We want a floor-standing pillar jib with an electric balancing hoist, hand-guided at the load. The customer rents lifting gear to machine shops: castings on and off pallets and machine tables, one lift a minute over two shifts, with operators who change weekly. Units get knocked about, come back, and go out to the next site. Plan on 100 a year. Factory cost should stay under $4,000, or the rental sums don't work.

It has to lift 100 kg anywhere along the arm and pass a test at 125 kg. The load line should reach out to at least 1.9 m from the slew axis and come in to 0.6 m or closer, with at least 200 degrees of slew. The tool coupling must travel from 100 mm above the floor up to 1.4 m, at 12 m/min or better with full load. Moving the load sideways should take less than 60 N anywhere, it must stay where it is let go, and the arm may sink no more than 25 mm when 100 kg comes on at full reach. Their grabs have an M16 stud on top. Supply is 220 V single phase, with a 750 W lift motor; there's no compressed air.

The halls are dry, with ducts at 4 m, roofs that carry nothing extra, and sound concrete floors that we may drill. Keep the foot within a 500 mm square and the whole thing under 250 kg, because two fitters bring it on a pallet truck. We have the usual handling-equipment shop: machining, sheet metal, welding, assembly and paint, with moulders, forges, foundries, extruders, platers, gear cutters, printing bureaus and electronics houses within a day's drive.

The designer's answer:

**What 100 kg at two metres does**

1. *Load cases.* I put the outermost rope position 2.12 m from the slew axis. I allow 30 kg for trolley, hoist and handle, and 36 kg for the arm. The hinge then carries 981 N × 2.12 m + 300 N × 2.05 m + 240 Nm for the arm = 2.9 kNm, or 3.5 kNm in the 125 kg test. The axis stands 190 mm from the pillar's middle, so the foot sees 3.8 kNm in the test.

2. *Anchors, not ballast.* A weighted foot would suit a rental firm, since nobody drills. But in a 500 mm square it needs 3,800 Nm / (0.25 m × 9.81) = 1,550 kg, against a limit of 250 kg. So a 420 mm base plate takes eight M16 resin anchors on a 350 mm square. With the arm on the diagonal, the corner anchor pulls about 5 kN in the test, and 10 kN if a snagged load takes the drive's full 2.7 kN; its depth has to be worked out for the slab. Eight gussets stiffen the foot.

3. *Pillar sized by sink.* Stress at the foot is only about 42 MPa, in the corner of the box with the arm on the diagonal. Stiffness decides: a 120 × 120 × 8 box lets the tip down about 9 mm, and a 100 × 100 × 8 box about 16 mm. With the track's 7 mm, the smaller box leaves 2 mm for every joint.

**An arm that moves by hand and then stays**

4. *Enclosed track.* A steel I-beam is stiff and cheap, but its wheels run outside among chips. I choose a 6063-T6 extrusion, 80 × 115 mm, with a running chamber below and a T-slot above. Its second moment of area is 4.5 × 10⁶ mm⁴, so 981 N on 1.9 m of free length bends it 7 mm. A tie rod would reduce that, but this reach does not need one; the lug and cheeks are there for a longer arm.

5. *Hinge.* Powered slew and travel would add two drives, which the cost aim rules out. Two flanged bronze bushes turn on a fixed 40 mm pin. Their centres are about 477 mm apart, so each takes 2.9 / 0.477 = 6.1 kN, or just under 4 MPa. Rolling bearings would turn more easily, but the arm must not drift. A sprung friction disc adds about 9 Nm, and a millimetre of wear takes off only a fifth of it.

6. *Bracket.* It clamps round the pillar with four M16 bolts, so it comes off for transport. Two 16 mm dowels take the 6 kN of shear when the arm stands to one side. Bolted-on stop bars with rubber bumpers end the slew at 90° one way and 136° the other.

7. *Trolley.* Four 57 mm polyamide wheels run on the track's lips, with the axles on either side of the rope. Full load at the tip would slope the track, so the saddle is welded 0.4° tip up. About 0.5° remains: 1,300 N × sin 0.5° = 11 N. A sprung acetal pad gives about 6 N, and I estimate 9 N from wheels and cable.

**Lifting from a single-phase socket**

8. *Drive.* An ordinary chain hoist is cheaper, but its fixed speeds cannot follow a hand. A pneumatic balancer needs air. I take a 750 W servo with brake and a 50:1 planetary gearbox, both catalogue items. The drum has a 130 mm pitch diameter.
   - Needed: 1,007 N × 65 mm = 65 Nm.
   - Motor: 2.39 Nm × 50 × 0.94 = 112 Nm; the gearbox is rated 90 Nm, 175 Nm peak.
   - Brake: 4 Nm × 50 = 200 Nm.
   - Speed: 60 rpm winds 24 m/min.
   - Gearbox bearings: 3.25 kN radial at the shaft's middle, but about 3.0 kN with the load at the floor, where the rope pulls 10 mm farther out. Against that stand 2.7 kN at peak torque and 1.3 kN in the 125 kg test, so the drum needs no outboard bearing if the gearbox's maker confirms the 3.0 kN.

9. *Rope.* One layer of 5 mm rope lies in a groove, with two turns left on at the floor. It wanders 22 mm along the drum, so its liner is a slot and the rope hangs plumb. A hatch opens onto the rope's end for changing it.

10. *Housing.* A welded box would need many machined pads added. One A356 sand casting holds drum, gearbox and electrics in three chambers, with a cast cover at each end. At 100 a year a pattern pays and a die does not. Lowering 100 kg by 1.5 m each minute returns 25 W, so a 150 W braking resistor suffices; a fan draws air through.

**Feeling the hand, weighing only the load**

11. *Handle.* Push buttons are simpler, but they take a hand off the load. The grip slides 4 mm each way on a fixed stem, held at neutral by one spring, and Hall sensors read it. The load hangs through a 500 kg load cell, a thrust bearing and a shaft with an M16 thread. A 200 kg cell would weigh more finely, but it is good for only 2.0 kN, and on a snagged load the drive can pull 2.7 kN; this one is good for 4.9 kN. The grip hangs from the part above the cell, so a resting hand is not weighed.

12. *Cables.* The mains cable hangs in loops from a fixed eye and a glider under the track. I allow 100 N for somebody catching a loop. A coiled cable round the rope serves the handle: 38.4 turns of 6 mm close to 230 mm, and the smallest span is 246 mm. At the floor it stretches to 1,776 mm.

**Making**
- Frame plates: laser-cut S235, most of them welded, then painted. The hinge plates are bored first and welded on a jig pin; the pivot tube is bored after welding.
- Pillar, track and hoist hangers: sawn from section and drilled.
- Pins, bushes, wheels, drum and grip parts: turned.
- Handle shells: PA12 powder printing, with no tooling.
- Bought: servo, gearbox, drive, supply, load cell, bearings, rope, cables, switches and fasteners.

**Assembly and service**
1. Anchor the pillar and clamp on the bracket.
2. Set the pivot tube between the plates, add disc and springs, and drop in the pin.
3. Bolt the track under the saddle; slide in glider and trolley; fit the outer buffer, stop peg and end cap.
4. Build the hoist on the bench and hang it on two pins.
5. Thread the rope, fit the handle, lay the cables, set the limits, and test at 125 kg.

Two pins and the mains cable release the hoist. Four screws open each cover.

**Check against the brief**
- 100 kg, tested at 125 kg: to be tested on each unit. The test takes 81 of the gearbox's 90 Nm. On a snag at 2.7 kN the pillar sees 79 MPa against 235, and the hinge pin about 90 against 345.
- Reach: met outward, 2.12 m. Inward it is 0.50 m as drawn, but about 0.59 m with the added cable gliders, against 0.6 m; to be checked with them fitted.
- Slew: met, 226°.
- Tool height: met, about 30 to 1,540 mm at the worst places along the arm.
- Speed: met by calculation, 24 m/min.
- Sideways push: to be tested. Slew near the pillar is worst: about 26 Nm of friction at 0.50 m is 52 N, assuming 0.12 in the bushes.
- Staying put: to be tested. 15 N against 11 N at the tip is a thin margin; if the trolley creeps, its pad needs a stiffer spring.
- Sink: 16 mm calculated, about 20 mm expected with the joints; to be measured.
- Height: met, 3,006 mm over the screw heads, and 3.6 m while the hinge pin is dropped in.
- Foot: met, 420 mm square.
- Mass: about 215 kg, estimated; to be weighed.
- M16 coupling, 220 V and 750 W: met.
- One lift a minute over two shifts: braking heat is covered; rope and bush life are to be tested. Fatigue of track and welds, at some 960 lifts a day, is still to be worked out.
- Knocks and weekly new operators: not shown. The 3 mm printed shells need a knock test, and newcomers have to try the grip.
- Cost: not costed, so the $4,000 stays open until parts and labour are priced. Hand slew and travel, catalogue drive parts, sand castings and printed shells serve it.

Weak spots still open:
- The coiled cable stretches to 7.7 times its closed length, so the first one must prove its 2 m working length; failing that, it needs a wider coil.
- The covers have no gasket, so the hoist is for dry halls only.
- The bushes have no seals and rely on greasing, at an interval that their life test must set.
- The 500 kg load cell weighs less finely than a 200 kg one, so the balancing has to be tried with it.

To be changed before the first jib is released for rental (the model below still shows one cable glider):
- Headroom under the cable is missed: the loops hang to about 2 m, and lower with the trolley in, where they can catch somebody's head. They must stay at about 2.15 m, which takes two more gliders: 1.9 m of cable, enough for full reach, then folds into four loops that hang 0.24 m below eyes at 2.39 m. The gliders are 50 mm long, so the inner buffer has to move out by about 0.09 m. With the trolley in, the eyes then stand 50 mm apart and fold the 9 mm cable to a radius of 25 mm at most, under three times its thickness, where a moving cable wants about five. A flat cable about 5 mm thick, with clamps in place of the eyes, has to be worked out and tried with the trolley in, and the load line must still come in to 0.6 m.

design.py (build123d, millimetres) builds the pieces and their assembly, and ends with product, the parts list, where each made piece names the folder of its shop programs. Its other words: bodies: what moves as one, the first standing still; joins: how the copies of a body hold; joints: a tree, each at 0 in the pose drawn; holds_by: the pair that keeps a setting, or hand, or load; flexible: thin and springy; stops: copies that meet at the end of a range; couples: gears, screws, belts and cables; followers: pushed along until they touch; springs: their two ends; cables: drawn only; order: each copy with the way it comes from, and how far; show: about six seconds of the product at work; stands: false if it is held, hung or bolted down; mounted: what a wall, door or bench holds; carries: the load of its use; yearly: how many are made in a year; spec: the ratings, loads, sizes and flows of such a product; drives: what moves each axis; tools: tool points with their payload; unit: two parts of one bought reducer or screw. Part 1 of 4:

FILE: design.py
"""Pillar jib with an electric balancing hoist: hand slew, hand travel, servo lift, 100 kg."""

import functools
import math

from build123d import *


# The arm points along -x from the slew axis, which stands on the origin.
SLEWED = 20
SLEW_FRONT, SLEW_BACK = 90, 136
TROLLEY_X, GLIDER_X, HANDLE_Z = -1838, -917, 1542
LIFT_UP, LIFT_DOWN = 30, 1500
PAYLOAD = 100
EDGE_BREAK = 0.5  # on the cut edges of base and bracket plate, which are too large to tumble

# Foot and pillar
HEIGHT, PILLAR_X = 3000, 190
BASE_W, BASE_T, BASE_R, ANCHOR_PITCH, ANCHOR_TOP, DRAIN_D = 420, 20, 10, 175, 45, 24
PILLAR_W, PILLAR_WALL, PILLAR_R = 120, 8, 12
CAP_W, CAP_T = 112, 6
PILLAR_L = HEIGHT - BASE_T - CAP_T
GUSSET_H, GUSSET_L, GUSSET_TOP, GUSSET_TOE, GUSSET_T, GUSSET_Y, SNIPE = 170, 140, 40, 20, 10, 42, 12

# Supply on the pillar's front face
BOX_Z, BOX_W, BOX_H, BOX_D, BOX_WALL, BOX_SCREW_Z = 1165, 62, 108, 52, 3, 44
BOX_WINDOW, BOX_INLET, BOX_OUTLET, BREAKER = (32, 40, 2), 14.5, 8.5, (36, 70, 38)
BOX_EARTH, BOX_EARTH_D = (18, -44), 11
CONDUIT_D, MAINS_D = 22, 9
CABLE_CLIP_Z, CONDUIT_CLIP_Z, CLIP_W, CLIP_T, CLIP_FOOT = (1260, 2310), (1060, 265), 12, 1, 9

# Hinge bracket, clamped round the pillar's head
BRACKET_Z, BRACKET_T, EAR_W, EAR_LOW, EAR_HIGH = 2340, 15, 200, 80, 60
NOTCH_Y, NOTCH_TOP = 45, 260  # in the rear edge, where the track swings by
CLAMP_Z, CLAMP_Y, CLAMP_H, CLAMP_T = (2395, 2970), 76, 60, 20
DOWEL_D, DOWEL_L, DOWEL_Z, DOWEL_PLAY, PIN_TIGHT = 16, 26, (2375, 2940), 0.5, 0.02
PIVOT_PLATE_W, PIVOT_PLATE_T, LOWER_PLATE_Z, UPPER_PLATE_Z = 100, 20, 2420, 2975
PIVOT_REACH = PILLAR_X - PILLAR_W / 2 - BRACKET_T
RIB_L, RIB_H, RIB_TIP, RIB_T = 70, 85, 6, 10
PIN_BORE, PLATE_BORE, PIN_D, PIN_END_Z = 40, 40.2, 39.85, 2395
THRUST_STEP, THRUST_REACH = 0.5, 42  # the bare, milled face that the lower bush turns on
PIN_FLANGE_D, PIN_FLANGE_T, PIN_SUNK = 84, 6, 3
DRAG_PCD, DRAG_SCREWS, DISC_T, DISC_PLAY, LINING_T = 60, 3, 8, 0.5, 3
DRAG_SPRING_D, DRAG_WIRE, DRAG_FREE, DRAG_COILS, DRAG_SPRING_HOLE = 12, 2.2, 27.5, 5, 12.5  # three of 250 N give 9 Nm on the lining
COLLAR_D, COLLAR_H, COLLAR_PIN = 60, 22, 8
COLLAR_Z = LOWER_PLATE_Z - COLLAR_H - 1
PIN_L = UPPER_PLATE_Z + PIVOT_PLATE_T + PIN_FLANGE_T - PIN_SUNK - PIN_END_Z

# Pivot tube and saddle
TUBE_D, TUBE_WALL, TUBE_L = 76.1, 10, 512  # pipe DN 65
BUSH_SEAT, BUSH_TIGHT, BUSH_L, BUSH_FLANGE_D, BUSH_FLANGE_T = 58, 0.08, 40, 75, 5
GREASE_AT, GREASE_GROOVE, GREASE_HOLE = 20, (3, 1), 2.5  # from each end of the tube
TUBE_Z = LOWER_PLATE_Z + PIVOT_PLATE_T - THRUST_STEP + BUSH_FLANGE_T
CAMBER = 0.4  # degrees that the saddle is welded tip up: half of the slope that 100 kg give at full reach
SADDLE_L, SADDLE_W, SADDLE_T, SADDLE_END, ROOT_T = 215, 80, 12, 23, 6
SADDLE_BOLT_X = [-75 - 40 * k for k in range(4)]
BRACE_L, BRACE_H, BRACE_T, BRACE_Y, BRACE_TIP = 178, 168, 8, 22, 5
LUG_Z, LUG_H, LUG_L, LUG_T, LUG_HOLE = 2928, 44, 42, 10, 14
NUT_BAR, NUT_BAR_X = (225, 30, 20), -168

# Track: a running chamber below, a T-slot between two voids above
TRACK_Z, TRACK_L, TRACK_H, TRACK_W, TRACK_WALL = 2450, 2206, 115, 80, 5
TRACK_ROOT = -(TUBE_D / 2 + ROOT_T)
TRACK_TIP = TRACK_ROOT - TRACK_L
RUN_Z, RUN_SLOT, ROOF_Z, ROOF_T = 10, 17, 68, 5
T_SLOT, T_ROOM, T_LIP, T_WALL = 14, NUT_BAR[1] + 1, 10, 4
LINE_Z, LINE_W, LINE_DEEP = (28, 108), 4, 1.5
STOP_X, STOP_W, STOP_T, STOP_BOLT_X, STOP_BOLT_Z = -245, 64, 10, (-264, -226), (20, TRACK_H - T_LIP - NUT_BAR[2] / 2)
BAR_W, BAR_WALL, BAR_Z, BAR_ANGLE, BAR_END_T = 35, 3, 62, 45, 8
BUMPER = 40
BAR_RUN = -PILLAR_W / 2 - BUMPER - BAR_END_T - STOP_X
REAR_BAR_ANGLE = SLEW_BACK - 90  # square to the pillar's rear side when they meet
REAR_BAR_L = -STOP_X * math.cos(math.radians(REAR_BAR_ANGLE)) - (TRACK_W / 2 + STOP_T) * math.sin(math.radians(REAR_BAR_ANGLE)) - PILLAR_W / 2 - BUMPER - BAR_END_T
BAR_END = (56, 42)
BAR_RIB = (40, 36, 6)
TIE_X, TIE_T, TIE_BOLT_Z, TIE_EYE_Z = -1898, 6, (83, 140), 110
TIE_HALF = [(43, 62), (43, 106), (24, 122), (17, 158)]
SPACER_D, SPACER_PLAY = 16, 0.4
END_CAP_T, END_CAP_LEG, END_CAP_TAB, END_CAP_TAB_H, END_BOLT_X, END_BOLT_Z = 2, 20, 92, 32, (-2202, -2174), 96  # cap
BLOCK, BLOCK_X, BLOCK_SCREW, BUFFER_D, BUFFER_L, BUFFER_Z = (30, 30, 30), (-2211, -369), 8, 20, 20, -20
PEG_X, PEG_D, PEG_L = -2238, 20, 45
ANCHOR_X, CLAMP_NUT, SLEEVE_D, EYE_DROP = -195, (40, 50, 8), 30, 38
EYE_ID, EYE_WIRE, EYE_RISE, EYE_SHANK, EYE_TURN, EYE_BUSH_L = 20, 8, 19, 55, 30, 12
GLIDER, GLIDER_NECK, GLIDER_PLAY = (50, 30, 14), 16, 0.6

# Trolley; heights from the track's underside
WEB_T, WEB_L, WEB_DROP, WEB_LEDGE = 10, 210, 95, 1
WEB_HEAD, WEB_TOP, WEB_NOTCH = (-124, 34), 60, 20
WHEEL_X, WHEEL_Y = (-110, 20), 16  # the axles stand either side of the rope and share the load
WHEEL_D, WHEEL_W, WHEEL_LIP, WHEEL_TIGHT = 57, 16, 3, 0.08  # 1 mm under the roof, where a side pull sets the lifted row rolling
PAD_X, PAD_HEAD, PAD_SHANK, PAD_HOLE = -20, (14, 5), (6.8, 15), (7, 30)
PAD_SPRING_D, PAD_WIRE, PAD_FREE, PAD_COILS = 6.5, 0.8, 29, 10  # 25 N give 6 N of drag
WHEEL_RING, WHEEL_GROOVE = (27.3, 33.7, 1.2), 1.3  # DIN 472 for a 32 mm bore
AXLE_D, AXLE_HOLE, AXLE_L, ROLLER_X = 12, 11.97, 66, (-68, 96)
WHEEL_BEARING, ROLLER = (12, 32, 10), (5, 16, 5)  # 6201, 625
AXLE_Z = RUN_Z + WHEEL_D / 2
HANGER_L, HANGER_H, HANGER_FOOT, HANGER_T = 160, 50, 40, 6
HANGER_PIN_X, HANGER_PIN_Z, HANGER_PIN_D, HANGER_SCREW_X, HANGER_SCREW_Y = 35, 30, 16, 62, 29
E_CLIP = {9: (18.5, 1.1), 12: (23, 1.3)}  # DIN 6799, by groove: outside, thickness

# Hoist, about the middle of the drum; y runs along the drum to the rear
HOIST_Z, HOUSING_TOP, HOUSING_FLOOR, HOUSING_END, HOUSING_WALL = 2215, 135, -112, 90, 6
HOIST_Y = -10  # forward of the track against the motor's weight: empty or loaded, it hangs between the wheels
HOUSING_HALF = [(96, HOUSING_FLOOR), (118, -90), (118, 98), (88, HOUSING_TOP)]
HOUSING_DRAFT, CAST_STOCK = 2, 2
RIM_T, RIM_THREAD_L = 10, 15  # thin enough for the walls to feed it as it freezes
WALL_Y, WALL_T, BELL_Y, REDUCER_Y = 25, 7, -35, 35
BELL_PAD_D, REDUCER_PAD_D, HANGER_BOSS_D, HANGER_BOSS_H = 182, 124, 24, 31
WAY_X, WAY_Z, WAY_D, AIR_WAYS = (-32, 0, 32), 108, 25, [(58, -89), (85, -65)]
RESISTOR_PAD = (38, 104, 8)
HATCH, HATCH_SEAT, HATCH_WINDOW, HATCH_SUNK, HATCH_T, HATCH_SCREW_Z = (72, 116, 8), (76, 120, 10), (44, 100, 6), 0.5, 2, 40  # in the far side
GLAND_AT, SOCKET_AT, HOIST_CLIP_AT = (118, -64, 76), (-45, -58), (70, -66)
COVER_RIM = [(70, HOUSING_FLOOR), (118, -64), (118, 45), (88, 78), (86, HOUSING_TOP)]
FRONT_ROWS = [(110, [(68, -108), (115, -62), (115, 42), (85, 76), (83, 131)]), (165, [(64, -76), (82, -58), (82, 14), (78, 48), (77, 82)])]
REAR_ROWS = [(130, [(58, -86), (98, -48), (98, 38), (78, 66), (74, 112)]), (210, [(48, -58), (64, -42), (64, 14), (59, 44), (58, 68)])]
COVER_WALL, COVER_R, BROW_Z, BROW_ANGLE = 4.5, 10, 12, 8
COVER_EARS, COVER_EAR_D, COVER_EAR_T = [(101, 88), (97, -97)], 18, 10
COVER_SEAT_D, COVER_SEAT_Z = 12, COVER_EAR_T - CAST_STOCK  # a spot face under each screw's head
FAN_AT, FAN, FAN_SCREW, VENT_D, VENT_PITCH, OUTLET_Z, OUTLET_GRID = (-10, 55), (60, 15), 25, 6, 8, -22, (10, 7)  # in the far flank and the rear end
ROPE_D, DRUM_PITCH_D, DRUM_D, DRUM_FRONT, DRUM_REAR, LEAD = 5, 130, 129, -27, 21, 6
GROOVE_FLOOR = 2.9  # flat between two flanks instead of round
DRUM_CHAMFER = 1.2  # takes the feather edge off where the groove runs out
ROPE_X, ROPE_OFF, ROPE_TURNS = -DRUM_PITCH_D / 2, 16.5, 5.75  # two turns stay on at the floor
ROPE_Y = 5.5  # the middle of the 22 mm that the rope wanders along the drum, and of the gearbox's shaft
DRUM_HUB_D, DRUM_BORE, DRUM_RECESS_D, KEY_W, KEYWAY = 36, 22, 40, 6, 13.8  # keyway to DIN 6885
DRUM_HOLES, DRUM_HOLE_D, DRUM_HOLE_PCD, END_WASHER = 6, 20, 82, (36, 4)
FERRULE_D, FERRULE_L, FERRULE_R, FERRULE_POCKET, ROPE_SLOT = 10, 12, 58, (18, 8), 6
KEEPER_W, KEEPER_T, KEEPER_PLAY, KEEPER_X, KEEPER_SCREW_X, KEEPER_THREAD_L = 5.6, 2, 1, (-25, -2), -20, 8
BELL_D, BELL_FLANGE_D, BELL_FLANGE_T, BELL_PCD, BELL_BORE, BELL_PLAY = 148, 176, 10, 162, 137, 0.15
BELL_SCREW_ANGLES, POST_ANGLES, BELL_WINDOW, BELL_WINDOW_W = (30, 120, 210, 270), (60, 180, 300), (146, 205), 12
DISH_D, DISH_Y, LIMIT_D, LIMIT_H, LIMIT_PILOT, LIMIT_PCD, LIMIT_EAR = 100, -37, 66, 36, 16, 80, 5
REDUCER_SPIGOT, REDUCER_PCD, REDUCER_FLANGE, REDUCER_D, REDUCER_L, RATIO = 80, 100, (90, 10), 79, 112, 50  # 90 mm gearbox frame
REDUCER_NOSE, REDUCER_SHOULDER, REDUCER_SHAFT = 10, 12, 48  # from its mounting face
MOTOR_W, MOTOR_L, MOTOR_SPIGOT, MOTOR_PCD, MOTOR_SHAFT, MOTOR_FLANGE_T = 80, 130, 70, 90, 19, 8  # 80 mm servo frame
MOTOR_PLUGS, MOTOR_PLUG = [(-17, 35), (17, 75), (0, 105)], (14, 24, 16)  # power, brake, encoder
GUIDE_D, GUIDE_TIP_D, GUIDE_H, GUIDE_SCREW_X = 64, 58, 26, 21
LINER_W, LINER_SLOT, LINER_RUN, LINER_SEAT, LINER_PLAY, LINER_R = 22, 11, 23, 22, 0.2, 3  # a slot along the drum, so that the rope falls plumb from every turn
ROPE_WAY = LINER_SLOT + 3

# Electrics under the front cover: middle x and z, width, height, depth
POST_L, CHASSIS_T, EAR_L = 30, 5, 10
CHASSIS_Y = BELL_Y - BELL_FLANGE_T - POST_L
CHASSIS_FRONT = CHASSIS_Y - CHASSIS_T
CHASSIS_HALF = [(76, -90), (106, -60), (106, 42), (77, 74), (77, 92)]
CHASSIS_WAYS, CHASSIS_WAY_D, EARTH_AT = [(62, -72), (-92, -30)], 20, (86, 53)
DRIVE, SUPPLY, CONTACTOR = (0, 5, 50, 150, 122), (-50, 38, 30, 80, 99), (-58, -48, 45, 48, 55)
TERMINALS, FILTER, RESISTOR = (62, 68, 24, 18, 18), (66, -5, 30, 48, 22), (-86, -9, 38, 80, 26)
BOARD_AT, BOARD_W, BOARD_H, BOARD_T, BOARD_INSET, BOARD_POST = (68, -5), 66, 100, 1.6, 4.5, 10
BOARD_PLUGS = {"supply": (-17, 44), "fan": (-6, 44), "brake": (16, 44), "heat": (5, 44), "interlock": (-22, -24), "drive": (-23, -34), "contactor": (22, -34),
               "handle": (-10, -44), "limit": (16, -44)}

# Handle; heights from where the grip ends when it is at neutral
COIL_D, COIL_WIRE, COIL_PITCH, COIL_TURNS, COIL_Z, COIL_START = 82, 6, 7.2, 38.4, 1810, 60
HEAD_W, HEAD_D, HEAD_R, HEAD_WALL, LIP_W, LIP_H, LIP_PLAY = 92, 108, 18, 3, 1.4, 2, 0.3
SHELL_Z, SHELL_FOOT_D, SHELL_FLOOR_Z, SHELL_RIM_Z, BAND_Z, HOOD_Z, SHOULDER_Z, CAP_Z = 85, 64, 93, 102, 108, 148, 178, 190
COLUMN, COLUMN_D, COLUMN_SEAT_Z = (35, 43), 11, 104
HANDLE_CAP_D, HANDLE_CAP_TOP_D, HANDLE_CAP_H, HANDLE_CAP_CONE, CAP_ROOM_D, CAP_PCD = 76, 58, 68, 18, 56, 66
PLUG_Z, PLUG_FLAT, PLUG_WAY_X, PLUG_WAY_D, HOOD_NOTCH = 226, 35, 20, 14, (36, 16)
STOP_BUTTON_Z, BUTTON_X, PANEL_Z, WINDOW, DISPLAY = 164, 22, 128, (24, 14), (28, 20, 4)
HANDLE_BOARD, HANDLE_BOARD_Y, HANDLE_BOARD_Z, HANDLE_PLUG_X = (54, 38), 31, 129, (-15, 0, 15)
HAND_AT, HAND_TILT, HAND_SENSOR = (-38, 90), 12, (6.5, 25)  # looks down the front of the grip
GRIP_D, GRIP_BORE, GRIP_Z, GRIP_STROKE, GRIP_PLAY = 35, 28, 0, 4, 0.3
GRIP_COLLAR_D, GRIP_COLLAR_Z, GRIP_COLLAR_H, MAGNET, GRIP_PIN, GRIP_SUNK, GRIP_TIGHT = 40, 119, 9, (5, 10), (3, 10), 4, 0.1
GRIP_GUIDE_D, GRIP_PCD, GRIP_CAP_H, GRIP_SCREW_Z, GRIP_SLOTS, GRIP_SLOT_DEEP = 60, 53, 13, 89, (3.2, 6), 15.5
SPRING_D, SPRING_WIRE, SPRING_L, SPRING_FREE, SPRING_COILS = 42, 2, 18, 24, 2  # 7.6 N hold the grip at neutral, 13 N at full stroke
GRIP_WASHER, SNAP_RING, SPRING_ROOM_D = (GRIP_D, 45, 2), (33.5, 38.5, 1.5), 45.4
GRIP_CAP_Z, SPRING_SEAT_Z = GRIP_COLLAR_Z + GRIP_COLLAR_H + GRIP_STROKE, GRIP_COLLAR_Z - SPRING_L - 2 * GRIP_WASHER[2]
STEM_D, STEM_BORE, STEM_FLANGE, STEM_TIGHT, STEM_BUSH = GRIP_BORE - GRIP_PLAY, 23, (32, 2), 0.03, (22, 25, 15)
STEM_BUSH_TIGHT = 0.05  # a wrapped bush to ISO 3547 comes that much over its H7 seat
TOOL_Z, TOOL_FLATS = -14, (19, 7)
SHAFT_D, SHAFT_HEAD, TOOL_THREAD_L = 21.95, (36, 6), 24  # M16 tool thread
CUP_D, CUP_Z, CUP_TOP, CUP_THREAD, CUP_FLATS, LID_T, LID_PLUG = 50, 148, 180, 45, (46, 6), 6, 9
THRUST, THRUST_Z = (25, 42, 11), 153  # 51105
CELL_D, CELL_H, CELL_STUD, CELL_FLATS = 30, 26, 11, 27
CELL_Z = CUP_TOP + LID_T

# Metric fasteners: pitch, clearance hole, socket head, across flats, hexagon head, nut, washer (bore, outside, thickness)
PITCH = {3: 0.5, 4: 0.7, 5: 0.8, 6: 1, 8: 1.25, 10: 1.5, 12: 1.75, 16: 2}
CLEAR = {3: 3.4, 4: 4.5, 5: 5.5, 6: 6.6, 8: 9, 10: 11, 12: 13.5, 16: 18}
SOCKET_HEAD = {3: 5.5, 4: 7, 5: 8.5, 6: 10, 8: 13, 10: 16, 12: 18}
FLATS = {3: 5.5, 5: 8, 6: 10, 8: 13, 10: 16, 16: 24}
HEX_HEAD = {6: 4, 8: 5.3, 16: 10}
NUT_H = {6: 5.2, 10: 8.4, 16: 14.8}
WASHER = {12: (13, 24, 2.5), 16: (17, 30, 3)}

UP = (Align.CENTER, Align.CENTER, Align.MIN)
DOWN = (Align.CENTER, Align.CENTER, Align.MAX)
SIDES = (-1, 1)
CORNERS = [(a, b) for a in SIDES for b in SIDES]


def outline(points, plane=Plane.XY, radius=0):
    """A closed sketch through the points, its corners rounded."""
    with BuildSketch(plane) as sketch:
        Polygon(*points, align=None)
        if radius:
            fillet(sketch.vertices(), radius)
    return sketch.sketch


def rounded(width, height, radius, z=0):
    with BuildSketch(Plane.XY.offset(z)) as sketch:
        RectangleRounded(width, height, radius)
    return sketch.sketch


def both_halves(half):
    return [*half, *[(-x, y) for x, y in reversed(half)]]


def inset(half, by):
    """The half outline moved inward on every side."""
    points = [Vector(*p) for p in both_halves(half)]
    moved = []
    for k in range(len(half)):
        a, b = (points[k] - points[k - 1]).normalized(), (points[k + 1] - points[k]).normalized()
        corner = points[k] + Vector(-a.Y - b.Y, a.X + b.X) * (by / (1 + a.dot(b)))
        moved.append((corner.X, corner.Y))
    return moved


def half_section(*corners):
    """The section of a turned piece from (diameter, z) or (diameter, z, chamfer)."""
    spots, points = [Vector(c[0] / 2, c[1]) for c in corners], []
    for k, corner in enumerate(corners):
        beside = (spots[k - 1], spots[(k + 1) % len(spots)])
        points += [spots[k] + (other - spots[k]).normalized() * corner[2] for other in beside] if len(corner) > 2 else [spots[k]]
    return outline(points, Plane.XZ)


def polar(diameter, angles):
    return [(diameter / 2 * math.cos(math.radians(a)), diameter / 2 * math.sin(math.radians(a))) for a in angles]


def facing(point, way, across=None):
    """A place whose z axis points that way."""
    return Location(Plane(origin=point, z_dir=way, x_dir=across))


def drilled(diameter, depth):
    """A hole into the face under each current location."""
    Cylinder(diameter / 2, depth, align=DOWN, mode=Mode.SUBTRACT)


def lead_in(diameter):
    """The chamfer at a bore's mouth."""
    Cone(diameter / 2, diameter / 2 + 1, 1, align=DOWN, mode=Mode.SUBTRACT)


def tapped(size, depth):
    """A blind thread, with its core hole three pitches deeper."""
    drilled(size, depth)
    drilled(round(size - PITCH[size], 1), depth + 3 * PITCH[size])


X, Y, Z = Vector(1, 0, 0), Vector(0, 1, 0), Vector(0, 0, 1)
ANCHORS = [(a * ANCHOR_PITCH, b * ANCHOR_PITCH) for a in (-1, 0, 1) for b in (-1, 0, 1) if a or b]
DRAG_HOLES, DRAG_SPRINGS = (polar(DRAG_PCD, [first + 360 / DRAG_SCREWS * k for k in range(DRAG_SCREWS)]) for first in (180 / DRAG_SCREWS, 0))
CLIPS = [(z, MAINS_D) for z in CABLE_CLIP_Z] + [(z, CONDUIT_D) for z in CONDUIT_CLIP_Z]
CLIP_SCREWS = [(s * (d / 2 + CLIP_FOOT), z) for z, d in CLIPS for s in SIDES]
BOX_SCREWS = [(s * 18, BOX_Z + s * BOX_SCREW_Z) for s in SIDES]
PILLAR_THREADS = [*CLIP_SCREWS, *BOX_SCREWS, (BOX_EARTH[0], BOX_Z + BOX_EARTH[1])]
BLOCK_SCREW_X = [x + s * BLOCK_SCREW for x in BLOCK_X for s in SIDES]
STOP_BOLTS = [(x, z) for z in STOP_BOLT_Z for x in STOP_BOLT_X]
TRACK_CROSS_HOLES = [*[(x, z, 8) for x, z in STOP_BOLTS], (TIE_X, TIE_BOLT_Z[0], 10), *[(x, END_BOLT_Z, 6) for x in END_BOLT_X]]
HANGER_SCREWS = [(a * HANGER_SCREW_X, b * HANGER_SCREW_Y - HOIST_Y) for a, b in CORNERS]
HOIST_CLIP_SCREWS = [(HOIST_CLIP_AT[0], HOIST_CLIP_AT[1] + s * (MAINS_D / 2 + CLIP_FOOT)) for s in SIDES]
COVER_SCREWS = [(s * x, z) for x, z in COVER_EARS for s in SIDES]
BELL_SCREWS, POSTS = polar(BELL_PCD, BELL_SCREW_ANGLES), polar(BELL_PCD, POST_ANGLES)
SQUARE, DIAGONAL = (0, 90, 180, 270), (45, 135, 225, 315)
REDUCER_SCREWS, MOTOR_SCREWS = polar(REDUCER_PCD, SQUARE), polar(MOTOR_PCD, DIAGONAL)
DRUM_HOLE_SPOTS, LIMIT_SCREWS = polar(DRUM_HOLE_PCD, [360 / DRUM_HOLES * k for k in range(DRUM_HOLES)]), polar(LIMIT_PCD, SQUARE[::2])
WAYS = [*[(x, WAY_Z) for x in WAY_X], *AIR_WAYS]
HATCH_SCREWS = [(a * (WALL_Y + WALL_T / 2), b * HATCH_SCREW_Z) for a, b in CORNERS]
FAN_SCREWS = [(a * FAN_SCREW, b * FAN_SCREW) for a, b in CORNERS]
INLET_HOLES = [spot for spot in [((i + j / 2) * VENT_PITCH, j * VENT_PITCH * math.sin(math.radians(60))) for j in range(-3, 4) for i in range(-3, 4)] if math.hypot(*spot) < FAN_SCREW]
OUTLET_HOLES = [(spot.position.X, spot.position.Y + OUTLET_Z) for spot in GridLocations(VENT_PITCH, VENT_PITCH, *OUTLET_GRID)]
BOARD_HOLES = [(a * (BOARD_W / 2 - BOARD_INSET), b * (BOARD_H / 2 - BOARD_INSET)) for a, b in CORNERS]
BOARD_POSTS = [(BOARD_AT[0] + x, BOARD_AT[1] + z) for x, z in BOARD_HOLES]
FRONT_SCREWS, BACK_SCREWS, RESISTOR_SCREWS = ([(x, z + s * (h + EAR_L) / 2) for x, z, _, h, _ in units for s in SIDES]
                                              for units in ((DRIVE, SUPPLY, CONTACTOR, TERMINALS), (FILTER,), (RESISTOR,)))
COLUMNS = [(a * COLUMN[0], b * COLUMN[1]) for a, b in CORNERS]
GRIP_SCREWS, CAP_SCREWS = polar(GRIP_PCD, DIAGONAL), polar(CAP_PCD, DIAGONAL)


# ---------------------------------------------------------------- pillar and hinge bracket


def base_blank():
    with BuildPart() as plate:
        with BuildSketch():
            RectangleRounded(BASE_W, BASE_W, BASE_R)
            with Locations(*ANCHORS):
                Circle(CLEAR[16] / 2, mode=Mode.SUBTRACT)
            Circle(DRAIN_D / 2, mode=Mode.SUBTRACT)  # vents the pillar
        extrude(amount=BASE_T)
    return plate.part


def break_rims(plate):
    """Chamfers the outline on both faces of the plate that is being built."""
    faces = plate.faces().filter_by(Axis.Z).sort_by(Axis.Z)
    chamfer([edge for face in (faces[0], faces[-1]) for edge in face.outer_wire().edges()], EDGE_BREAK)


def make_base_plate():
    with BuildPart() as plate:
        add(base_blank())
        break_rims(plate)
    return plate.part


def make_pillar():
    with BuildPart() as pillar:
        with BuildSketch():
            RectangleRounded(PILLAR_W, PILLAR_W, PILLAR_R)
            RectangleRounded(PILLAR_W - 2 * PILLAR_WALL, PILLAR_W - 2 * PILLAR_WALL, PILLAR_R - PILLAR_WALL, mode=Mode.SUBTRACT)
        extrude(amount=PILLAR_L)
        with Locations(*[facing((x, -PILLAR_W / 2, z - BASE_T), -Y) for x, z in PILLAR_THREADS]):
            drilled(4, PILLAR_WALL)
        with Locations(*[facing((-PILLAR_W / 2, 0, z - BASE_T), -X) for z in DOWEL_Z]):
            drilled(DOWEL_D + DOWEL_PLAY, PILLAR_WALL)
    return pillar.part


def make_foot_gusset():
    with BuildPart() as gusset:
        extrude(outline([(0, SNIPE), (SNIPE, 0), (GUSSET_L, 0), (GUSSET_L, GUSSET_TOE), (GUSSET_TOP, GUSSET_H), (0, GUSSET_H)]), GUSSET_T)
    return gusset.part


def make_pillar_cap():
    with BuildPart() as cap:
        extrude(rounded(CAP_W, CAP_W, PILLAR_R - (PILLAR_W - CAP_W) / 2), CAP_T)
    return cap.part


def bracket_blank():
    """As narrow as the pillar between its ears, so that the track can swing past. Two dowels take the 6 kN of shear when the loaded arm stands to one side."""
    top, ear, waist = HEIGHT - BRACKET_Z, EAR_W / 2, PILLAR_W / 2
    half = [(ear, 0), (ear, EAR_LOW), (waist, EAR_LOW + 20), (waist, top - EAR_HIGH - 20), (ear, top - EAR_HIGH), (ear, top)]
    notched = [*half[:2], (NOTCH_Y, EAR_LOW + 25), (NOTCH_Y, NOTCH_TOP), (waist, NOTCH_TOP + 30), *half[3:]]
    with BuildPart() as plate:
        extrude(outline([*notched, *both_halves(half)[len(half):]], radius=8), BRACKET_T)
        with Locations(*[(s * CLAMP_Y, z - BRACKET_Z) for z in CLAMP_Z for s in SIDES]):
            Hole(CLEAR[16] / 2)
        with Locations(*[(0, z - BRACKET_Z) for z in DOWEL_Z]):
            Hole((DOWEL_D - PIN_TIGHT) / 2)
    return plate.part


def make_bracket_plate():
    with BuildPart() as plate:
        add(bracket_blank())
        break_rims(plate)
    return plate.part


def make_clamp_plate():
    """Its bolts are drawn to 40 Nm; more would bend the bracket's ears."""
    with BuildPart() as plate:
        extrude(rounded(EAR_W, CLAMP_H, 8), CLAMP_T)
        with GridLocations(2 * CLAMP_Y, 0, 2, 1):
            Hole(16 / 2)
    return plate.part


def pivot_plate():
    with BuildPart() as plate:
        with BuildSketch():
            Circle(PIVOT_PLATE_W / 2)
            Rectangle(PIVOT_REACH, PIVOT_PLATE_W, align=(Align.MIN, Align.CENTER))
            Circle(PLATE_BORE / 2, mode=Mode.SUBTRACT)
        extrude(amount=PIVOT_PLATE_T)
    return plate.part


def make_lower_plate():
    """Both plates are bored first, and welded to the bracket on a jig pin that holds the bores in line."""
    with BuildPart() as plate:
        add(pivot_plate())
        with Locations((THRUST_REACH, 0, PIVOT_PLATE_T)):
            Box(PIVOT_PLATE_W, PIVOT_PLATE_W, THRUST_STEP, align=(Align.MAX, Align.CENTER, Align.MAX), mode=Mode.SUBTRACT)
    return plate.part


def make_upper_plate():
    with BuildPart() as plate:
        add(pivot_plate())
        with Locations(*DRAG_HOLES):
            Hole(8 / 2)
        with Locations(*DRAG_SPRINGS):
            Hole(DRAG_SPRING_HOLE / 2)
    return plate.part


def make_pivot_rib():
    with BuildPart() as rib:
        extrude(outline([(0, 8), (8, 0), (RIB_L, 0), (RIB_L, RIB_TIP), (RIB_TIP, RIB_H), (0, RIB_H)]), RIB_T)
    return rib.part


def make_pivot_pin():
    with BuildPart() as pin:
        revolve(half_section((0, 0), (PIN_D, 0, 2), (PIN_D, PIN_L, 1), (0, PIN_L)), Axis.Z)
        with Locations(facing((PIN_D / 2, 0, COLLAR_Z + COLLAR_H / 2 - PIN_END_Z), X)):
            drilled(COLLAR_PIN + 0.2, PIN_D)
    return pin.part


def make_pin_flange():
    with BuildPart() as flange:
        with BuildSketch():
            Circle(PIN_FLANGE_D / 2)
            Circle(PLATE_BORE / 2, mode=Mode.SUBTRACT)
            with Locations(*DRAG_HOLES):
                Circle(CLEAR[8] / 2, mode=Mode.SUBTRACT)
        extrude(amount=PIN_FLANGE_T)
    return flange.part


def make_friction_disc():
    """Three springs press its lining on the upper bush and follow the wear; the drag screws stand in its holes and keep it from turning."""
    with BuildPart() as disc:
        Cylinder(BUSH_FLANGE_D / 2, DISC_T, align=UP)
        Hole((PIN_BORE + DISC_PLAY) / 2)
        with Locations(*DRAG_HOLES):
            Hole(CLEAR[8] / 2)
    return disc.part


def coil_spring(outside, wire, length):
    with BuildPart() as spring:
        Cylinder(outside / 2, length, align=UP)
        Hole(outside / 2 - wire)
    return spring.part


LINING_Z = TUBE_Z + TUBE_L + BUSH_FLANGE_T
DRAG_SPRING_Z = LINING_Z + LINING_T + DISC_T
DRAG_SPRING_L = UPPER_PLATE_Z + PIVOT_PLATE_T - DRAG_SPRING_Z


def make_drag_spring():
    return coil_spring(DRAG_SPRING_D, DRAG_WIRE, DRAG_SPRING_L)


def make_pin_collar():
    with BuildPart() as collar:
        revolve(half_section((PIN_BORE, 0, 1), (COLLAR_D, 0, 1), (COLLAR_D, COLLAR_H, 1), (PIN_BORE, COLLAR_H, 1)), Axis.Z)
        with Locations(facing((COLLAR_D / 2, 0, COLLAR_H / 2), X)):
            drilled(COLLAR_PIN - PIN_TIGHT, COLLAR_D)
    return collar.part


# ---------------------------------------------------------------- arm


TUBE_BORE, SEAT_L, GREASE_Z = TUBE_D - 2 * TUBE_WALL, BUSH_L + 2, (GREASE_AT, TUBE_L - GREASE_AT)
NIPPLE_SEAT_D, NIPPLE_Y = 12, TUBE_D / 2 - 0.6


def tube_blank():
    with BuildPart() as tube:
        revolve(half_section((BUSH_SEAT, 0, 1), (TUBE_D, 0), (TUBE_D, TUBE_L), (BUSH_SEAT, TUBE_L, 1), (BUSH_SEAT, TUBE_L - SEAT_L),
                             (TUBE_BORE, TUBE_L - SEAT_L), (TUBE_BORE, SEAT_L), (BUSH_SEAT, SEAT_L)), Axis.Z)
    return tube.part


def make_pivot_tube():
    """A grease nipple at the rear feeds each bush."""
    with BuildPart() as tube:
        add(tube_blank())
        with Locations(*[facing((0, NIPPLE_Y, z), Y) for z in GREASE_Z]):
            drilled(6, TUBE_WALL)
            Cylinder(NIPPLE_SEAT_D / 2, 1, align=UP, mode=Mode.SUBTRACT)
    return tube.part


def bush_blank():
    outside, end = BUSH_SEAT + BUSH_TIGHT, BUSH_FLANGE_T + BUSH_L
    with BuildPart() as bush:
        revolve(half_section((PIN_BORE, 0, 1), (BUSH_FLANGE_D, 0, 0.5), (BUSH_FLANGE_D, BUSH_FLANGE_T, 0.5), (outside, BUSH_FLANGE_T),
                             (outside, end, 1), (PIN_BORE, end, 1)), Axis.Z)
    return bush.part


def make_pivot_bush():
    """The grease runs round a groove outside, through a hole and round a groove in the bore."""
    (wide, deep), middle = GREASE_GROOVE, BUSH_FLANGE_T + GREASE_AT
    with BuildPart() as bush:
        add(bush_blank())
        for inner, outer in ((0, PIN_BORE + 2 * deep), (BUSH_SEAT - 2 * deep, BUSH_FLANGE_D)):
            revolve(half_section((inner, middle - wide / 2), (outer, middle - wide / 2), (outer, middle + wide / 2), (inner, middle + wide / 2)), Axis.Z, mode=Mode.SUBTRACT)
        with Locations(facing((BUSH_SEAT / 2, 0, middle), X)):
            drilled(GREASE_HOLE, BUSH_SEAT / 2)
    return bush.part


def make_saddle():
    with BuildPart() as saddle:
        with BuildSketch():
            with Locations((-SADDLE_END, 0)):
                Rectangle(SADDLE_L - SADDLE_END, SADDLE_W, align=(Align.MAX, Align.CENTER))
            Circle(TUBE_D / 2, mode=Mode.SUBTRACT)
            with Locations(*[(x, 0) for x in SADDLE_BOLT_X]):
                Circle(CLEAR[12] / 2, mode=Mode.SUBTRACT)
        extrude(amount=SADDLE_T)
    return saddle.part


def make_root_plate():
    """The track's end bears on it."""
    with BuildPart() as plate:
        Box(TRACK_W, TRACK_H, ROOT_T, align=(Align.CENTER, Align.MIN, Align.MIN))
    return plate.part


def make_arm_gusset():
    """Its back leans by the camber."""
    lean = math.tan(math.radians(CAMBER))
    with BuildPart() as gusset:
        extrude(outline([(8 * lean, 8), (8, 0), (BRACE_L, 0), (BRACE_L, BRACE_TIP), (BRACE_H * lean + BRACE_TIP, BRACE_H), (BRACE_H * lean, BRACE_H)]), BRACE_T)
    return gusset.part


def make_tie_lug():
    """With the tie cheeks, it takes the tie rod of a longer arm."""
    with BuildPart() as lug:
        with BuildSketch() as sketch:
            Rectangle(LUG_L, LUG_H, align=(Align.MIN, Align.CENTER))
            fillet(sketch.vertices().group_by(Axis.X)[-1], 10)
            with Locations((LUG_L - 18, 4)):
                Circle(LUG_HOLE / 2, mode=Mode.SUBTRACT)
        extrude(amount=LUG_T)
    return lug.part


def track_section():
    """On the YZ plane: the outside, less running chamber, T-slot, two voids and the lines along each side."""
    inside, floor, lip = TRACK_W / 2 - TRACK_WALL, ROOF_Z + ROOF_T, TRACK_H - T_LIP
    side = [p for z in LINE_Z for p in ((TRACK_W / 2, z - LINE_W / 2), (TRACK_W / 2 - LINE_DEEP, z), (TRACK_W / 2, z + LINE_W / 2))]
    half = [(RUN_SLOT / 2, RUN_Z), (RUN_SLOT / 2, 0), (TRACK_W / 2, 0), *side, (TRACK_W / 2, TRACK_H), (T_SLOT / 2, TRACK_H), (T_SLOT / 2, lip)]
    half = [(inside, ROOF_Z), (inside, RUN_Z), *half, (T_ROOM / 2, lip), (T_ROOM / 2, floor)]
    void = inside - T_ROOM / 2 - T_WALL
    with BuildSketch(Plane.YZ) as section:
        Polygon(*both_halves(half), align=None)
        fillet(section.vertices(), 0.8)
        with Locations(*[(s * (inside - void / 2), (floor + lip) / 2) for s in SIDES]):
            RectangleRounded(void, lip - floor, 2, mode=Mode.SUBTRACT)
    return section.sketch


def make_track():
    with BuildPart() as track:
        extrude(track_section(), TRACK_L, dir=X)
        for x, z, size in TRACK_CROSS_HOLES:
            with Locations(facing((x - TRACK_TIP, -TRACK_W / 2, z), -Y)):
                drilled(CLEAR[size], TRACK_W)
        with Locations(*[(x - TRACK_TIP, 0, ROOF_Z + ROOF_T) for x in BLOCK_SCREW_X]):
            drilled(CLEAR[6], ROOF_T)
        with Locations((PEG_X - TRACK_TIP, 0, ROOF_Z + ROOF_T)):
            drilled(CLEAR[8], ROOF_T)
    return track.part


def make_nut_bar():
    """The upper stop bolts pass through it: they hold it up to the saddle bolts, and pin the track to it."""
    with BuildPart() as bar:
        Box(*NUT_BAR)
        with Locations(*[(x - NUT_BAR_X, 0) for x in SADDLE_BOLT_X]):
            Hole(12 / 2)
        with Locations(*[facing((x - NUT_BAR_X, 0, 0), Y) for x in STOP_BOLT_X]):
            Hole(CLEAR[8] / 2)
    return bar.part


def side_plate(hole):
    with BuildPart() as plate:
        with BuildSketch():
            RectangleRounded(STOP_W, TRACK_H, 4, align=(Align.CENTER, Align.MIN))
            with Locations(*[(x - STOP_X, z) for x, z in STOP_BOLTS]):
                Circle(hole / 2, mode=Mode.SUBTRACT)
        extrude(amount=STOP_T)
    return plate.part


def make_stop_plate():
    return side_plate(8)


def make_counter_plate():
    """Carries the rear stop, and spreads the stop bolts over the track's rear side."""
    return side_plate(CLEAR[8])


BAR_L = BAR_RUN / math.cos(math.radians(BAR_ANGLE))


def mitred_bar(length, root, tip):
    with BuildPart() as bar:
        with BuildSketch(Plane.YZ.offset(-BAR_W)):
            RectangleRounded(BAR_W, BAR_W, BAR_WALL + 1)
            RectangleRounded(BAR_W - 2 * BAR_WALL, BAR_W - 2 * BAR_WALL, 1, mode=Mode.SUBTRACT)
        extrude(amount=length + 2 * BAR_W)
        split(bisect_by=Plane(origin=(0, 0, 0), z_dir=X.rotate(Axis.Z, -root)))
        split(bisect_by=Plane(origin=(length, 0, 0), z_dir=-X.rotate(Axis.Z, tip)))
    return bar.part


def make_stop_bar():
    """Mitred to the stop plate at one end and to the pillar's side at the other."""
    return mitred_bar(BAR_L, BAR_ANGLE, BAR_ANGLE)


def make_rear_stop_bar():
    """Mitred to the counter plate."""
    return mitred_bar(REAR_BAR_L, REAR_BAR_ANGLE - 90, 0)


def make_bar_rib():
    length, height, thickness = BAR_RIB
    with BuildPart() as rib:
        extrude(outline([(0, 0), (length, 0), (length, 4), (4, height), (0, height)]), thickness)
    return rib.part


def make_bar_end():
    with BuildPart() as plate:
        extrude(rounded(*BAR_END, 3), BAR_END_T)
        Hole(8 / 2)
    return plate.part


def make_tie_cheek():
    with BuildPart() as cheek:
        extrude(outline(both_halves(TIE_HALF), radius=8), TIE_T)
        with Locations(*[(0, z) for z in TIE_BOLT_Z]):
            Hole(CLEAR[10] / 2)
        with Locations((0, TIE_EYE_Z)):
            Hole(CLEAR[6] / 2)
    return cheek.part


def sleeve(outside, bore, length, edge=0.5):
    with BuildPart() as tube:
        revolve(half_section((bore, 0), (outside, 0, edge), (outside, length, edge), (bore, length)), Axis.Z)
    return tube.part


def make_tie_spacer():
    return sleeve(SPACER_D, CLEAR[10], TRACK_W)


def make_stop_spacer():
    """Keeps a cross bolt from closing the running slot."""
    return sleeve(SPACER_D, CLEAR[8], TRACK_W - 2 * TRACK_WALL - SPACER_PLAY)


def make_slot_spacer():
    """Keeps a cross bolt from closing the T-slot."""
    return sleeve(SPACER_D, CLEAR[10], T_ROOM - SPACER_PLAY)


def make_end_spacer():
    return sleeve(SPACER_D, CLEAR[6], T_ROOM - SPACER_PLAY)


END_CAP_R = END_CAP_T


def make_end_cap():
    """A plate over the track's end, with a tab bent along the rear side."""
    outer, bent = END_CAP_R + END_CAP_T, TRACK_W / 2 + END_CAP_T
    with BuildPart() as cap:
        with BuildSketch() as sketch:
            Polygon((-END_CAP_T, -TRACK_W / 2), (0, -TRACK_W / 2), (0, TRACK_W / 2), (END_CAP_TAB, TRACK_W / 2), (END_CAP_TAB, bent), (-END_CAP_T, bent), align=None)
            fillet(sketch.vertices().sort_by_distance((0, TRACK_W / 2, 0))[0], END_CAP_R)
            fillet(sketch.vertices().sort_by_distance((-END_CAP_T, bent, 0))[0], outer)
        extrude(amount=TRACK_H)
        extrude(outline([(END_CAP_LEG, 0), (END_CAP_TAB, 0), (END_CAP_TAB, TRACK_H - END_CAP_TAB_H), (END_CAP_LEG, TRACK_H - END_CAP_TAB_H)], Plane.XZ), bent, dir=Y, mode=Mode.SUBTRACT)
        with Locations(*[facing((x - TRACK_TIP + END_CAP_R, bent, END_BOLT_Z), Y) for x in END_BOLT_X]):
            drilled(CLEAR[6], END_CAP_T)
    return cap.part


def make_buffer_block():
    with BuildPart() as block:
        Box(*BLOCK, align=DOWN)
        with GridLocations(2 * BLOCK_SCREW, 0, 2, 1):
            tapped(6, 10)
        with Locations(facing((BLOCK[0] / 2, 0, BUFFER_Z), X)):
            tapped(6, 10)
    return block.part


def make_stop_peg():
    """The second retainer at the tip."""
    with BuildPart() as peg:
        revolve(half_section((0, -PEG_L), (PEG_D, -PEG_L, 1), (PEG_D, 0, 0.5), (0, 0)), Axis.Z)
        tapped(8, 20)
    return peg.part


def make_cable_anchor():
    with BuildPart() as plate:
        extrude(rounded(*CLAMP_NUT[:2], 4), CLAMP_NUT[2])
        Hole(8 / 2)
    return plate.part


def make_anchor_sleeve():
    return sleeve(SLEEVE_D, CLEAR[8], EYE_DROP, 1)


def make_cable_glider():
    """A groove in each side rides on a lip of the track."""
    length, width, head = GLIDER
    with BuildPart() as glider:
        with Locations((0, 0, head)):
            Box(length, width, head + RUN_Z + EYE_DROP, align=DOWN)
        with Locations(*[(0, s * (GLIDER_NECK + width) / 2, 0) for s in SIDES]):
            Box(length, width, RUN_Z + GLIDER_PLAY, align=DOWN, mode=Mode.SUBTRACT)
        with Locations(facing((0, 0, -RUN_Z - EYE_DROP), -Z)):
            drilled(CLEAR[8], EYE_DROP)
        Hole(8 / 2)
    return glider.part


# ---------------------------------------------------------------- trolley

PIN_DROP = TRACK_Z - (HOIST_Z + HOUSING_TOP + HANGER_PIN_Z)


def make_trolley_web():
    """Its head runs inside the track; the outer guide roller stands in a notch of it, over the rope."""
    half, (outer, inner), (near, far) = WEB_L / 2, WEB_HEAD, (ROLLER_X[0] + s * WEB_NOTCH / 2 for s in SIDES)
    head = [(inner, WEB_LEDGE), (inner, WEB_TOP), (far, WEB_TOP), (far, WEB_LEDGE), (near, WEB_LEDGE), (near, WEB_TOP), (outer, WEB_TOP), (outer, WEB_LEDGE)]
    with BuildPart() as web:
        with BuildSketch() as sketch:
            Polygon((-half, WEB_LEDGE), (-half, -WEB_DROP), (half, -WEB_DROP), (half, WEB_LEDGE), *head, align=None)
            fillet(sketch.vertices().group_by(Axis.Y)[0], 12)
            fillet(sketch.vertices().filter_by_position(Axis.Y, 0, WEB_TOP), 2)
            with Locations(*[(x, AXLE_Z) for x in WHEEL_X]):
                Circle(AXLE_HOLE / 2, mode=Mode.SUBTRACT)
            with Locations(*[(s * HANGER_PIN_X, -PIN_DROP) for s in SIDES]):
                Circle(HANGER_PIN_D / 2, mode=Mode.SUBTRACT)
        extrude(amount=WEB_T)
        with Locations(*[facing((x, WEB_LEDGE, WEB_T / 2), Y) for x in ROLLER_X]):
            tapped(5, 12)
        with Locations(facing((PAD_X, WEB_TOP, WEB_T / 2), Y)):
            drilled(*PAD_HOLE)
    return web.part

PAD_SPRING_Z = WEB_TOP - PAD_HOLE[1]
PAD_SPRING_L = ROOF_Z - PAD_HEAD[1] - PAD_SHANK[1] - PAD_SPRING_Z


def make_drag_pad():
    """Sprung against the track's roof, it keeps the trolley where it is let go."""
    (head, high), (shank, long) = PAD_HEAD, PAD_SHANK
    with BuildPart() as pad:
        revolve(half_section((0, -high - long), (shank, -high - long, 0.5), (shank, -high), (head, -high), (head, 0, 1), (0, 0)), Axis.Z)
    return pad.part


def make_pad_spring():
    return coil_spring(PAD_SPRING_D, PAD_WIRE, PAD_SPRING_L)


def make_trolley_wheel():
    seat, lip = WHEEL_BEARING[1] - WHEEL_TIGHT, WHEEL_BEARING[1] - 4
    with BuildPart() as wheel:
        revolve(half_section((lip, 0), (WHEEL_D, 0, 1), (WHEEL_D, WHEEL_W, 1), (seat, WHEEL_W, 0.5), (seat, WHEEL_LIP), (lip, WHEEL_LIP)), Axis.Z)
        with Locations((0, 0, WHEEL_LIP + WHEEL_BEARING[2])):
            Cylinder(WHEEL_RING[1] / 2, WHEEL_GROOVE, align=UP, mode=Mode.SUBTRACT)
    return wheel.part


AXLE_CLIP_Y = WHEEL_Y + WHEEL_LIP + WHEEL_BEARING[2]
AXLE_GROOVE, PIN_GROOVE = 1.3, 1.6


def make_trolley_axle():
    with BuildPart() as axle:
        revolve(half_section((0, -AXLE_L / 2), (AXLE_D, -AXLE_L / 2, 0.5), (AXLE_D, AXLE_L / 2, 0.5), (0, AXLE_L / 2)), Axis.Z)
        for s in SIDES:
            near, far = s * AXLE_CLIP_Y, s * (AXLE_CLIP_Y + AXLE_GROOVE)
            revolve(half_section((9, near), (AXLE_D, near), (AXLE_D, far), (9, far)), Axis.Z, mode=Mode.SUBTRACT)
    return axle.part


def make_wheel_spacer():
    return sleeve(SPACER_D, AXLE_D + 0.2, WHEEL_Y + WHEEL_LIP - WEB_T / 2, 0.3)


def make_hanger():
    with BuildPart() as angle:
        section = [(0, 0), (HANGER_FOOT, 0), (HANGER_FOOT, HANGER_T), (HANGER_T, HANGER_T), (HANGER_T, HANGER_H), (0, HANGER_H)]
        extrude(outline(section, Plane.YZ), HANGER_L / 2, both=True)
        with Locations(*[facing((s * HANGER_PIN_X, HANGER_T, HANGER_PIN_Z), Y) for s in SIDES]):
            drilled(HANGER_PIN_D, HANGER_T)
        with Locations(*[(s * HANGER_SCREW_X, HANGER_SCREW_Y - HANGER_Y, HANGER_T) for s in SIDES]):
            drilled(CLEAR[10], HANGER_T)
    return angle.part


HANGER_Y = WEB_T / 2 + 0.25
PIN_GRIP = 2 * (HANGER_Y + HANGER_T) + 1


def make_hanger_pin():
    shank, groove, end = HANGER_PIN_D - 0.2, PIN_GRIP + PIN_GROOVE, PIN_GRIP + 6
    with BuildPart() as pin:
        revolve(half_section((0, -4), (22, -4, 1), (22, 0), (shank, 0), (shank, PIN_GRIP), (12, PIN_GRIP), (12, groove), (shank, groove), (shank, end, 1), (0, end)), Axis.Z)
    return pin.part


# ---------------------------------------------------------------- hoist


def across(y):
    """The plane across the drum's axis at y, with x to the right and z up."""
    return Plane.XZ.offset(-y)


def housing_blank():
    """The outside as cast: drafted both ways from the middle, with stock on top, floor and rims."""
    (low_x, low_z), side_low, side_high, (high_x, high_z) = HOUSING_HALF
    half, end = [(low_x - CAST_STOCK, low_z - CAST_STOCK), side_low, side_high, (high_x - CAST_STOCK, high_z + CAST_STOCK)], HOUSING_END + CAST_STOCK
    with BuildPart() as blank:
        loft([outline(both_halves(inset(half, -grow)), across(y), 8) for y, grow in ((-end, 0), (0, HOUSING_DRAFT), (end, 0))], ruled=True)
    return blank.part


def housing_room(stock=0):
    """The three chambers and the openings between them; with stock, as the core leaves them."""
    section, wall_end, rim = both_halves(inset(HOUSING_HALF, HOUSING_WALL)), WALL_Y + WALL_T, HOUSING_END - RIM_T
    with BuildPart() as room:
        for start, end in ((-rim, -wall_end), (-WALL_Y, WALL_Y), (wall_end, rim)):
            extrude(outline(section, across(start), 6), end - start, dir=Y)
        fillet(room.faces().filter_by(Axis.Y).edges(), 3)
        for s in SIDES:
            extrude(outline(both_halves(inset(COVER_RIM, HOUSING_WALL + 2)), across(s * rim), 6), RIM_T + CAST_STOCK, dir=s * Y)
        with BuildSketch(Plane.XY.offset(HOUSING_TOP)):
            for x, y in HANGER_SCREWS:
                with Locations((x, y)):
                    Circle(HANGER_BOSS_D / 2)
                wall = math.copysign(WALL_Y + WALL_T / 2, y)
                with Locations((x, (y + wall) / 2)):
                    Rectangle(HANGER_BOSS_D, abs(y - wall))
        extrude(amount=-HANGER_BOSS_H, mode=Mode.SUBTRACT)
        with Locations(facing((0, -WALL_Y, 0), -Y)):
            Cylinder(BELL_PAD_D / 2, -BELL_Y - WALL_Y + stock, align=UP, mode=Mode.SUBTRACT)
            Cylinder(BELL_D / 2 - stock, -BELL_Y - WALL_Y + stock, align=UP)
        with Locations(facing((0, WALL_Y, 0), Y)):
            Cylinder(REDUCER_PAD_D / 2, REDUCER_Y - WALL_Y + stock, align=UP, mode=Mode.SUBTRACT)
            Cylinder(REDUCER_SPIGOT / 2 - stock, REDUCER_Y - WALL_Y + stock, align=UP)
        fillet(room.edges().filter_by(GeomType.CIRCLE).filter_by(lambda e: abs(abs(e.arc_center.Y) - wall_end) < 0.01 and e.radius > REDUCER_PAD_D / 2 - 1), 2.5)
        with BuildSketch(across(wall_end)):
            with Locations(RESISTOR[:2]):
                RectangleRounded(*RESISTOR_PAD)
        extrude(amount=REDUCER_Y - wall_end + stock, dir=Y, mode=Mode.SUBTRACT)
        fillet(room.edges(Select.LAST).group_by(Axis.Y)[0], 2)
    return room.part


GUIDE_SCREWS = [(ROPE_X + s * GUIDE_SCREW_X, ROPE_Y) for s in SIDES]
HATCH_FACE = Plane(origin=(HATCH_SUNK - HOUSING_HALF[1][0], 0, 0), x_dir=-Y, z_dir=-X)


def rope_slot(width, z=0, x=0, y=0):
    """A slot along the drum."""
    with BuildSketch(Plane.XY.offset(z)) as slot:
        with Locations((x, y)):
            SlotCenterToCenter(LINER_RUN, width, rotation=90)
    return slot.sketch


def make_hoist_housing():
    with BuildPart() as housing:
        add(housing_blank())
        with Locations((0, 0, HOUSING_FLOOR)):
            Box(300, 2 * HOUSING_END, HOUSING_TOP - HOUSING_FLOOR, align=UP, mode=Mode.INTERSECT)
        add(housing_room(), mode=Mode.SUBTRACT)
        with Locations(facing((0, REDUCER_Y, 0), Y)):
            lead_in(REDUCER_SPIGOT)
        with Locations(facing((0, BELL_Y, 0), -Y)):
            lead_in(BELL_D)
        with Locations(*[facing((x, REDUCER_Y, z), Y) for x, z in REDUCER_SCREWS]):
            drilled(6, REDUCER_Y - WALL_Y)
        with Locations(*[facing((x, REDUCER_Y, z), Y) for x, z in RESISTOR_SCREWS]):
            drilled(4, REDUCER_Y - WALL_Y)
        with Locations(*[facing((x, BELL_Y, z), -Y) for x, z in BELL_SCREWS]):
            drilled(6, -BELL_Y - WALL_Y)
        with Locations(*[facing((x, -WALL_Y - WALL_T, z), -Y) for x, z in WAYS]):
            drilled(WAY_D, 2 * (WALL_Y + WALL_T))
        with Locations(*[facing((x, s * HOUSING_END, z), s * Y) for x, z in COVER_SCREWS for s in SIDES]):
            tapped(6, RIM_THREAD_L)
        with Locations(*[(x, y, HOUSING_TOP) for x, y in HANGER_SCREWS]):
            tapped(10, HANGER_BOSS_H - 9)
        with Locations(facing(GLAND_AT, X), facing((*SOCKET_AT, HOUSING_FLOOR), -Z)):
            drilled(16, HOUSING_WALL + 3)
            Cylinder(12, HOUSING_DRAFT, align=UP, mode=Mode.SUBTRACT)
        with Locations(*[(x, y, HOUSING_TOP) for x, y in HOIST_CLIP_SCREWS]):
            tapped(4, HOUSING_WALL + 4)
        extrude(rope_slot(ROPE_WAY, HOUSING_FLOOR, ROPE_X, ROPE_Y), HOUSING_WALL + 3, mode=Mode.SUBTRACT)
        with Locations(*[facing((x, y, HOUSING_FLOOR), -Z) for x, y in GUIDE_SCREWS]):
            tapped(5, HOUSING_WALL + 4)
        extrude(HATCH_FACE * rounded(*HATCH_SEAT), HATCH_SUNK + HOUSING_DRAFT, mode=Mode.SUBTRACT)
        extrude(HATCH_FACE * rounded(*HATCH_WINDOW), -HOUSING_WALL - 0.5, mode=Mode.SUBTRACT)
        with Locations(*[HATCH_FACE.location * Pos(x, y) for x, y in HATCH_SCREWS]):
            tapped(4, 10)
    return housing.part


def make_rope_hatch():
    """Behind it the rope is looked over on the drum, and its ferrule is lifted out or laid in."""
    with BuildPart() as hatch:
        extrude(rounded(*HATCH), HATCH_T)
        with Locations(*HATCH_SCREWS):
            Hole(CLEAR[4] / 2)
    return hatch.part


def cover_body(rows, wall=0):
    """The faceted dome, or with a wall the room inside it; the end leans back above the brow."""
    (knee, knee_half), (end, end_half) = rows
    sections = [(0, COVER_RIM, wall), (knee - wall / 2.5, knee_half, wall), (end - wall, end_half, wall / 2)]
    with BuildPart() as dome:
        loft([outline(both_halves(inset(half, by)), Plane.XY.offset(z), COVER_R - by) for z, half, by in sections], ruled=True)
        split(bisect_by=Plane(origin=(0, BROW_Z, end - wall), z_dir=-Z.rotate(Axis.X, -BROW_ANGLE)))
    return dome.part


def cover_blank(rows):
    """The dome with four ears in its corners."""
    with BuildPart() as blank:
        add(cover_body(rows))
        for x, y in COVER_SCREWS:
            inward = -Vector(x, y).normalized()
            with BuildSketch(Plane(origin=Vector(x, y) + inward * 10, x_dir=inward, z_dir=Z)):
                SlotCenterToCenter(20, COVER_EAR_D)
            extrude(amount=COVER_EAR_T, taper=2)
    return blank.part


def cover(rows):
    with BuildPart() as shell:
        add(cover_blank(rows))
        add(cover_body(rows, COVER_WALL), mode=Mode.SUBTRACT)
        with Locations(*[(x, y, COVER_EAR_T) for x, y in COVER_SCREWS]):
            drilled(CLEAR[6], COVER_EAR_T)
            drilled(COVER_SEAT_D, COVER_EAR_T - COVER_SEAT_Z)
    return shell.part


FLANK_DRAFT = (COVER_RIM[1][0] - FRONT_ROWS[0][1][1][0]) / FRONT_ROWS[0][0]
FAN_FLANK = Plane(origin=(FAN_AT[1] * FLANK_DRAFT - COVER_RIM[1][0], *FAN_AT), x_dir=-Y, z_dir=(-1, 0, FLANK_DRAFT))


def make_front_cover():
    with BuildPart() as shell:
        add(cover(FRONT_ROWS))
        for spots, diameter in ((INLET_HOLES, VENT_D), (FAN_SCREWS, CLEAR[4])):
            with Locations(*[FAN_FLANK.location * Pos(x, y, 1) for x, y in spots]):
                drilled(diameter, COVER_WALL + 2)
    return shell.part


def make_rear_cover():
    with BuildPart() as shell:
        add(cover(REAR_ROWS))
        with Locations(*[(x, y, REAR_ROWS[-1][0]) for x, y in OUTLET_HOLES]):
            drilled(VENT_D, COVER_WALL + 1)
    return shell.part


GROOVE_D, FERRULE_Y = DRUM_PITCH_D - ROPE_D, ROPE_OFF - ROPE_TURNS * LEAD
DRUM_HUB_Y, DRUM_RECESS_Y = REDUCER_Y - REDUCER_SHOULDER, REDUCER_Y - REDUCER_SHAFT - 0.5
KEEPER_SEAT = facing((0, FERRULE_R - FERRULE_D / 2, FERRULE_Y - KEEPER_PLAY / 2), Y, X)
KEEPER_BACK, KEEPER_H, KEEPER_R = -FERRULE_L - KEEPER_PLAY, FERRULE_D + KEEPER_PLAY, KEEPER_T


def drum_blank():
    with BuildPart() as blank:
        revolve(half_section((DRUM_RECESS_D, DRUM_FRONT, 0.5), (DRUM_D, DRUM_FRONT, DRUM_CHAMFER), (DRUM_D, DRUM_REAR, DRUM_CHAMFER), (DRUM_HUB_D, DRUM_REAR), (DRUM_HUB_D, DRUM_HUB_Y),
                             (DRUM_BORE, DRUM_HUB_Y, 0.5), (DRUM_BORE, DRUM_RECESS_Y), (DRUM_RECESS_D, DRUM_RECESS_Y)), Axis.Z)
    return blank.part
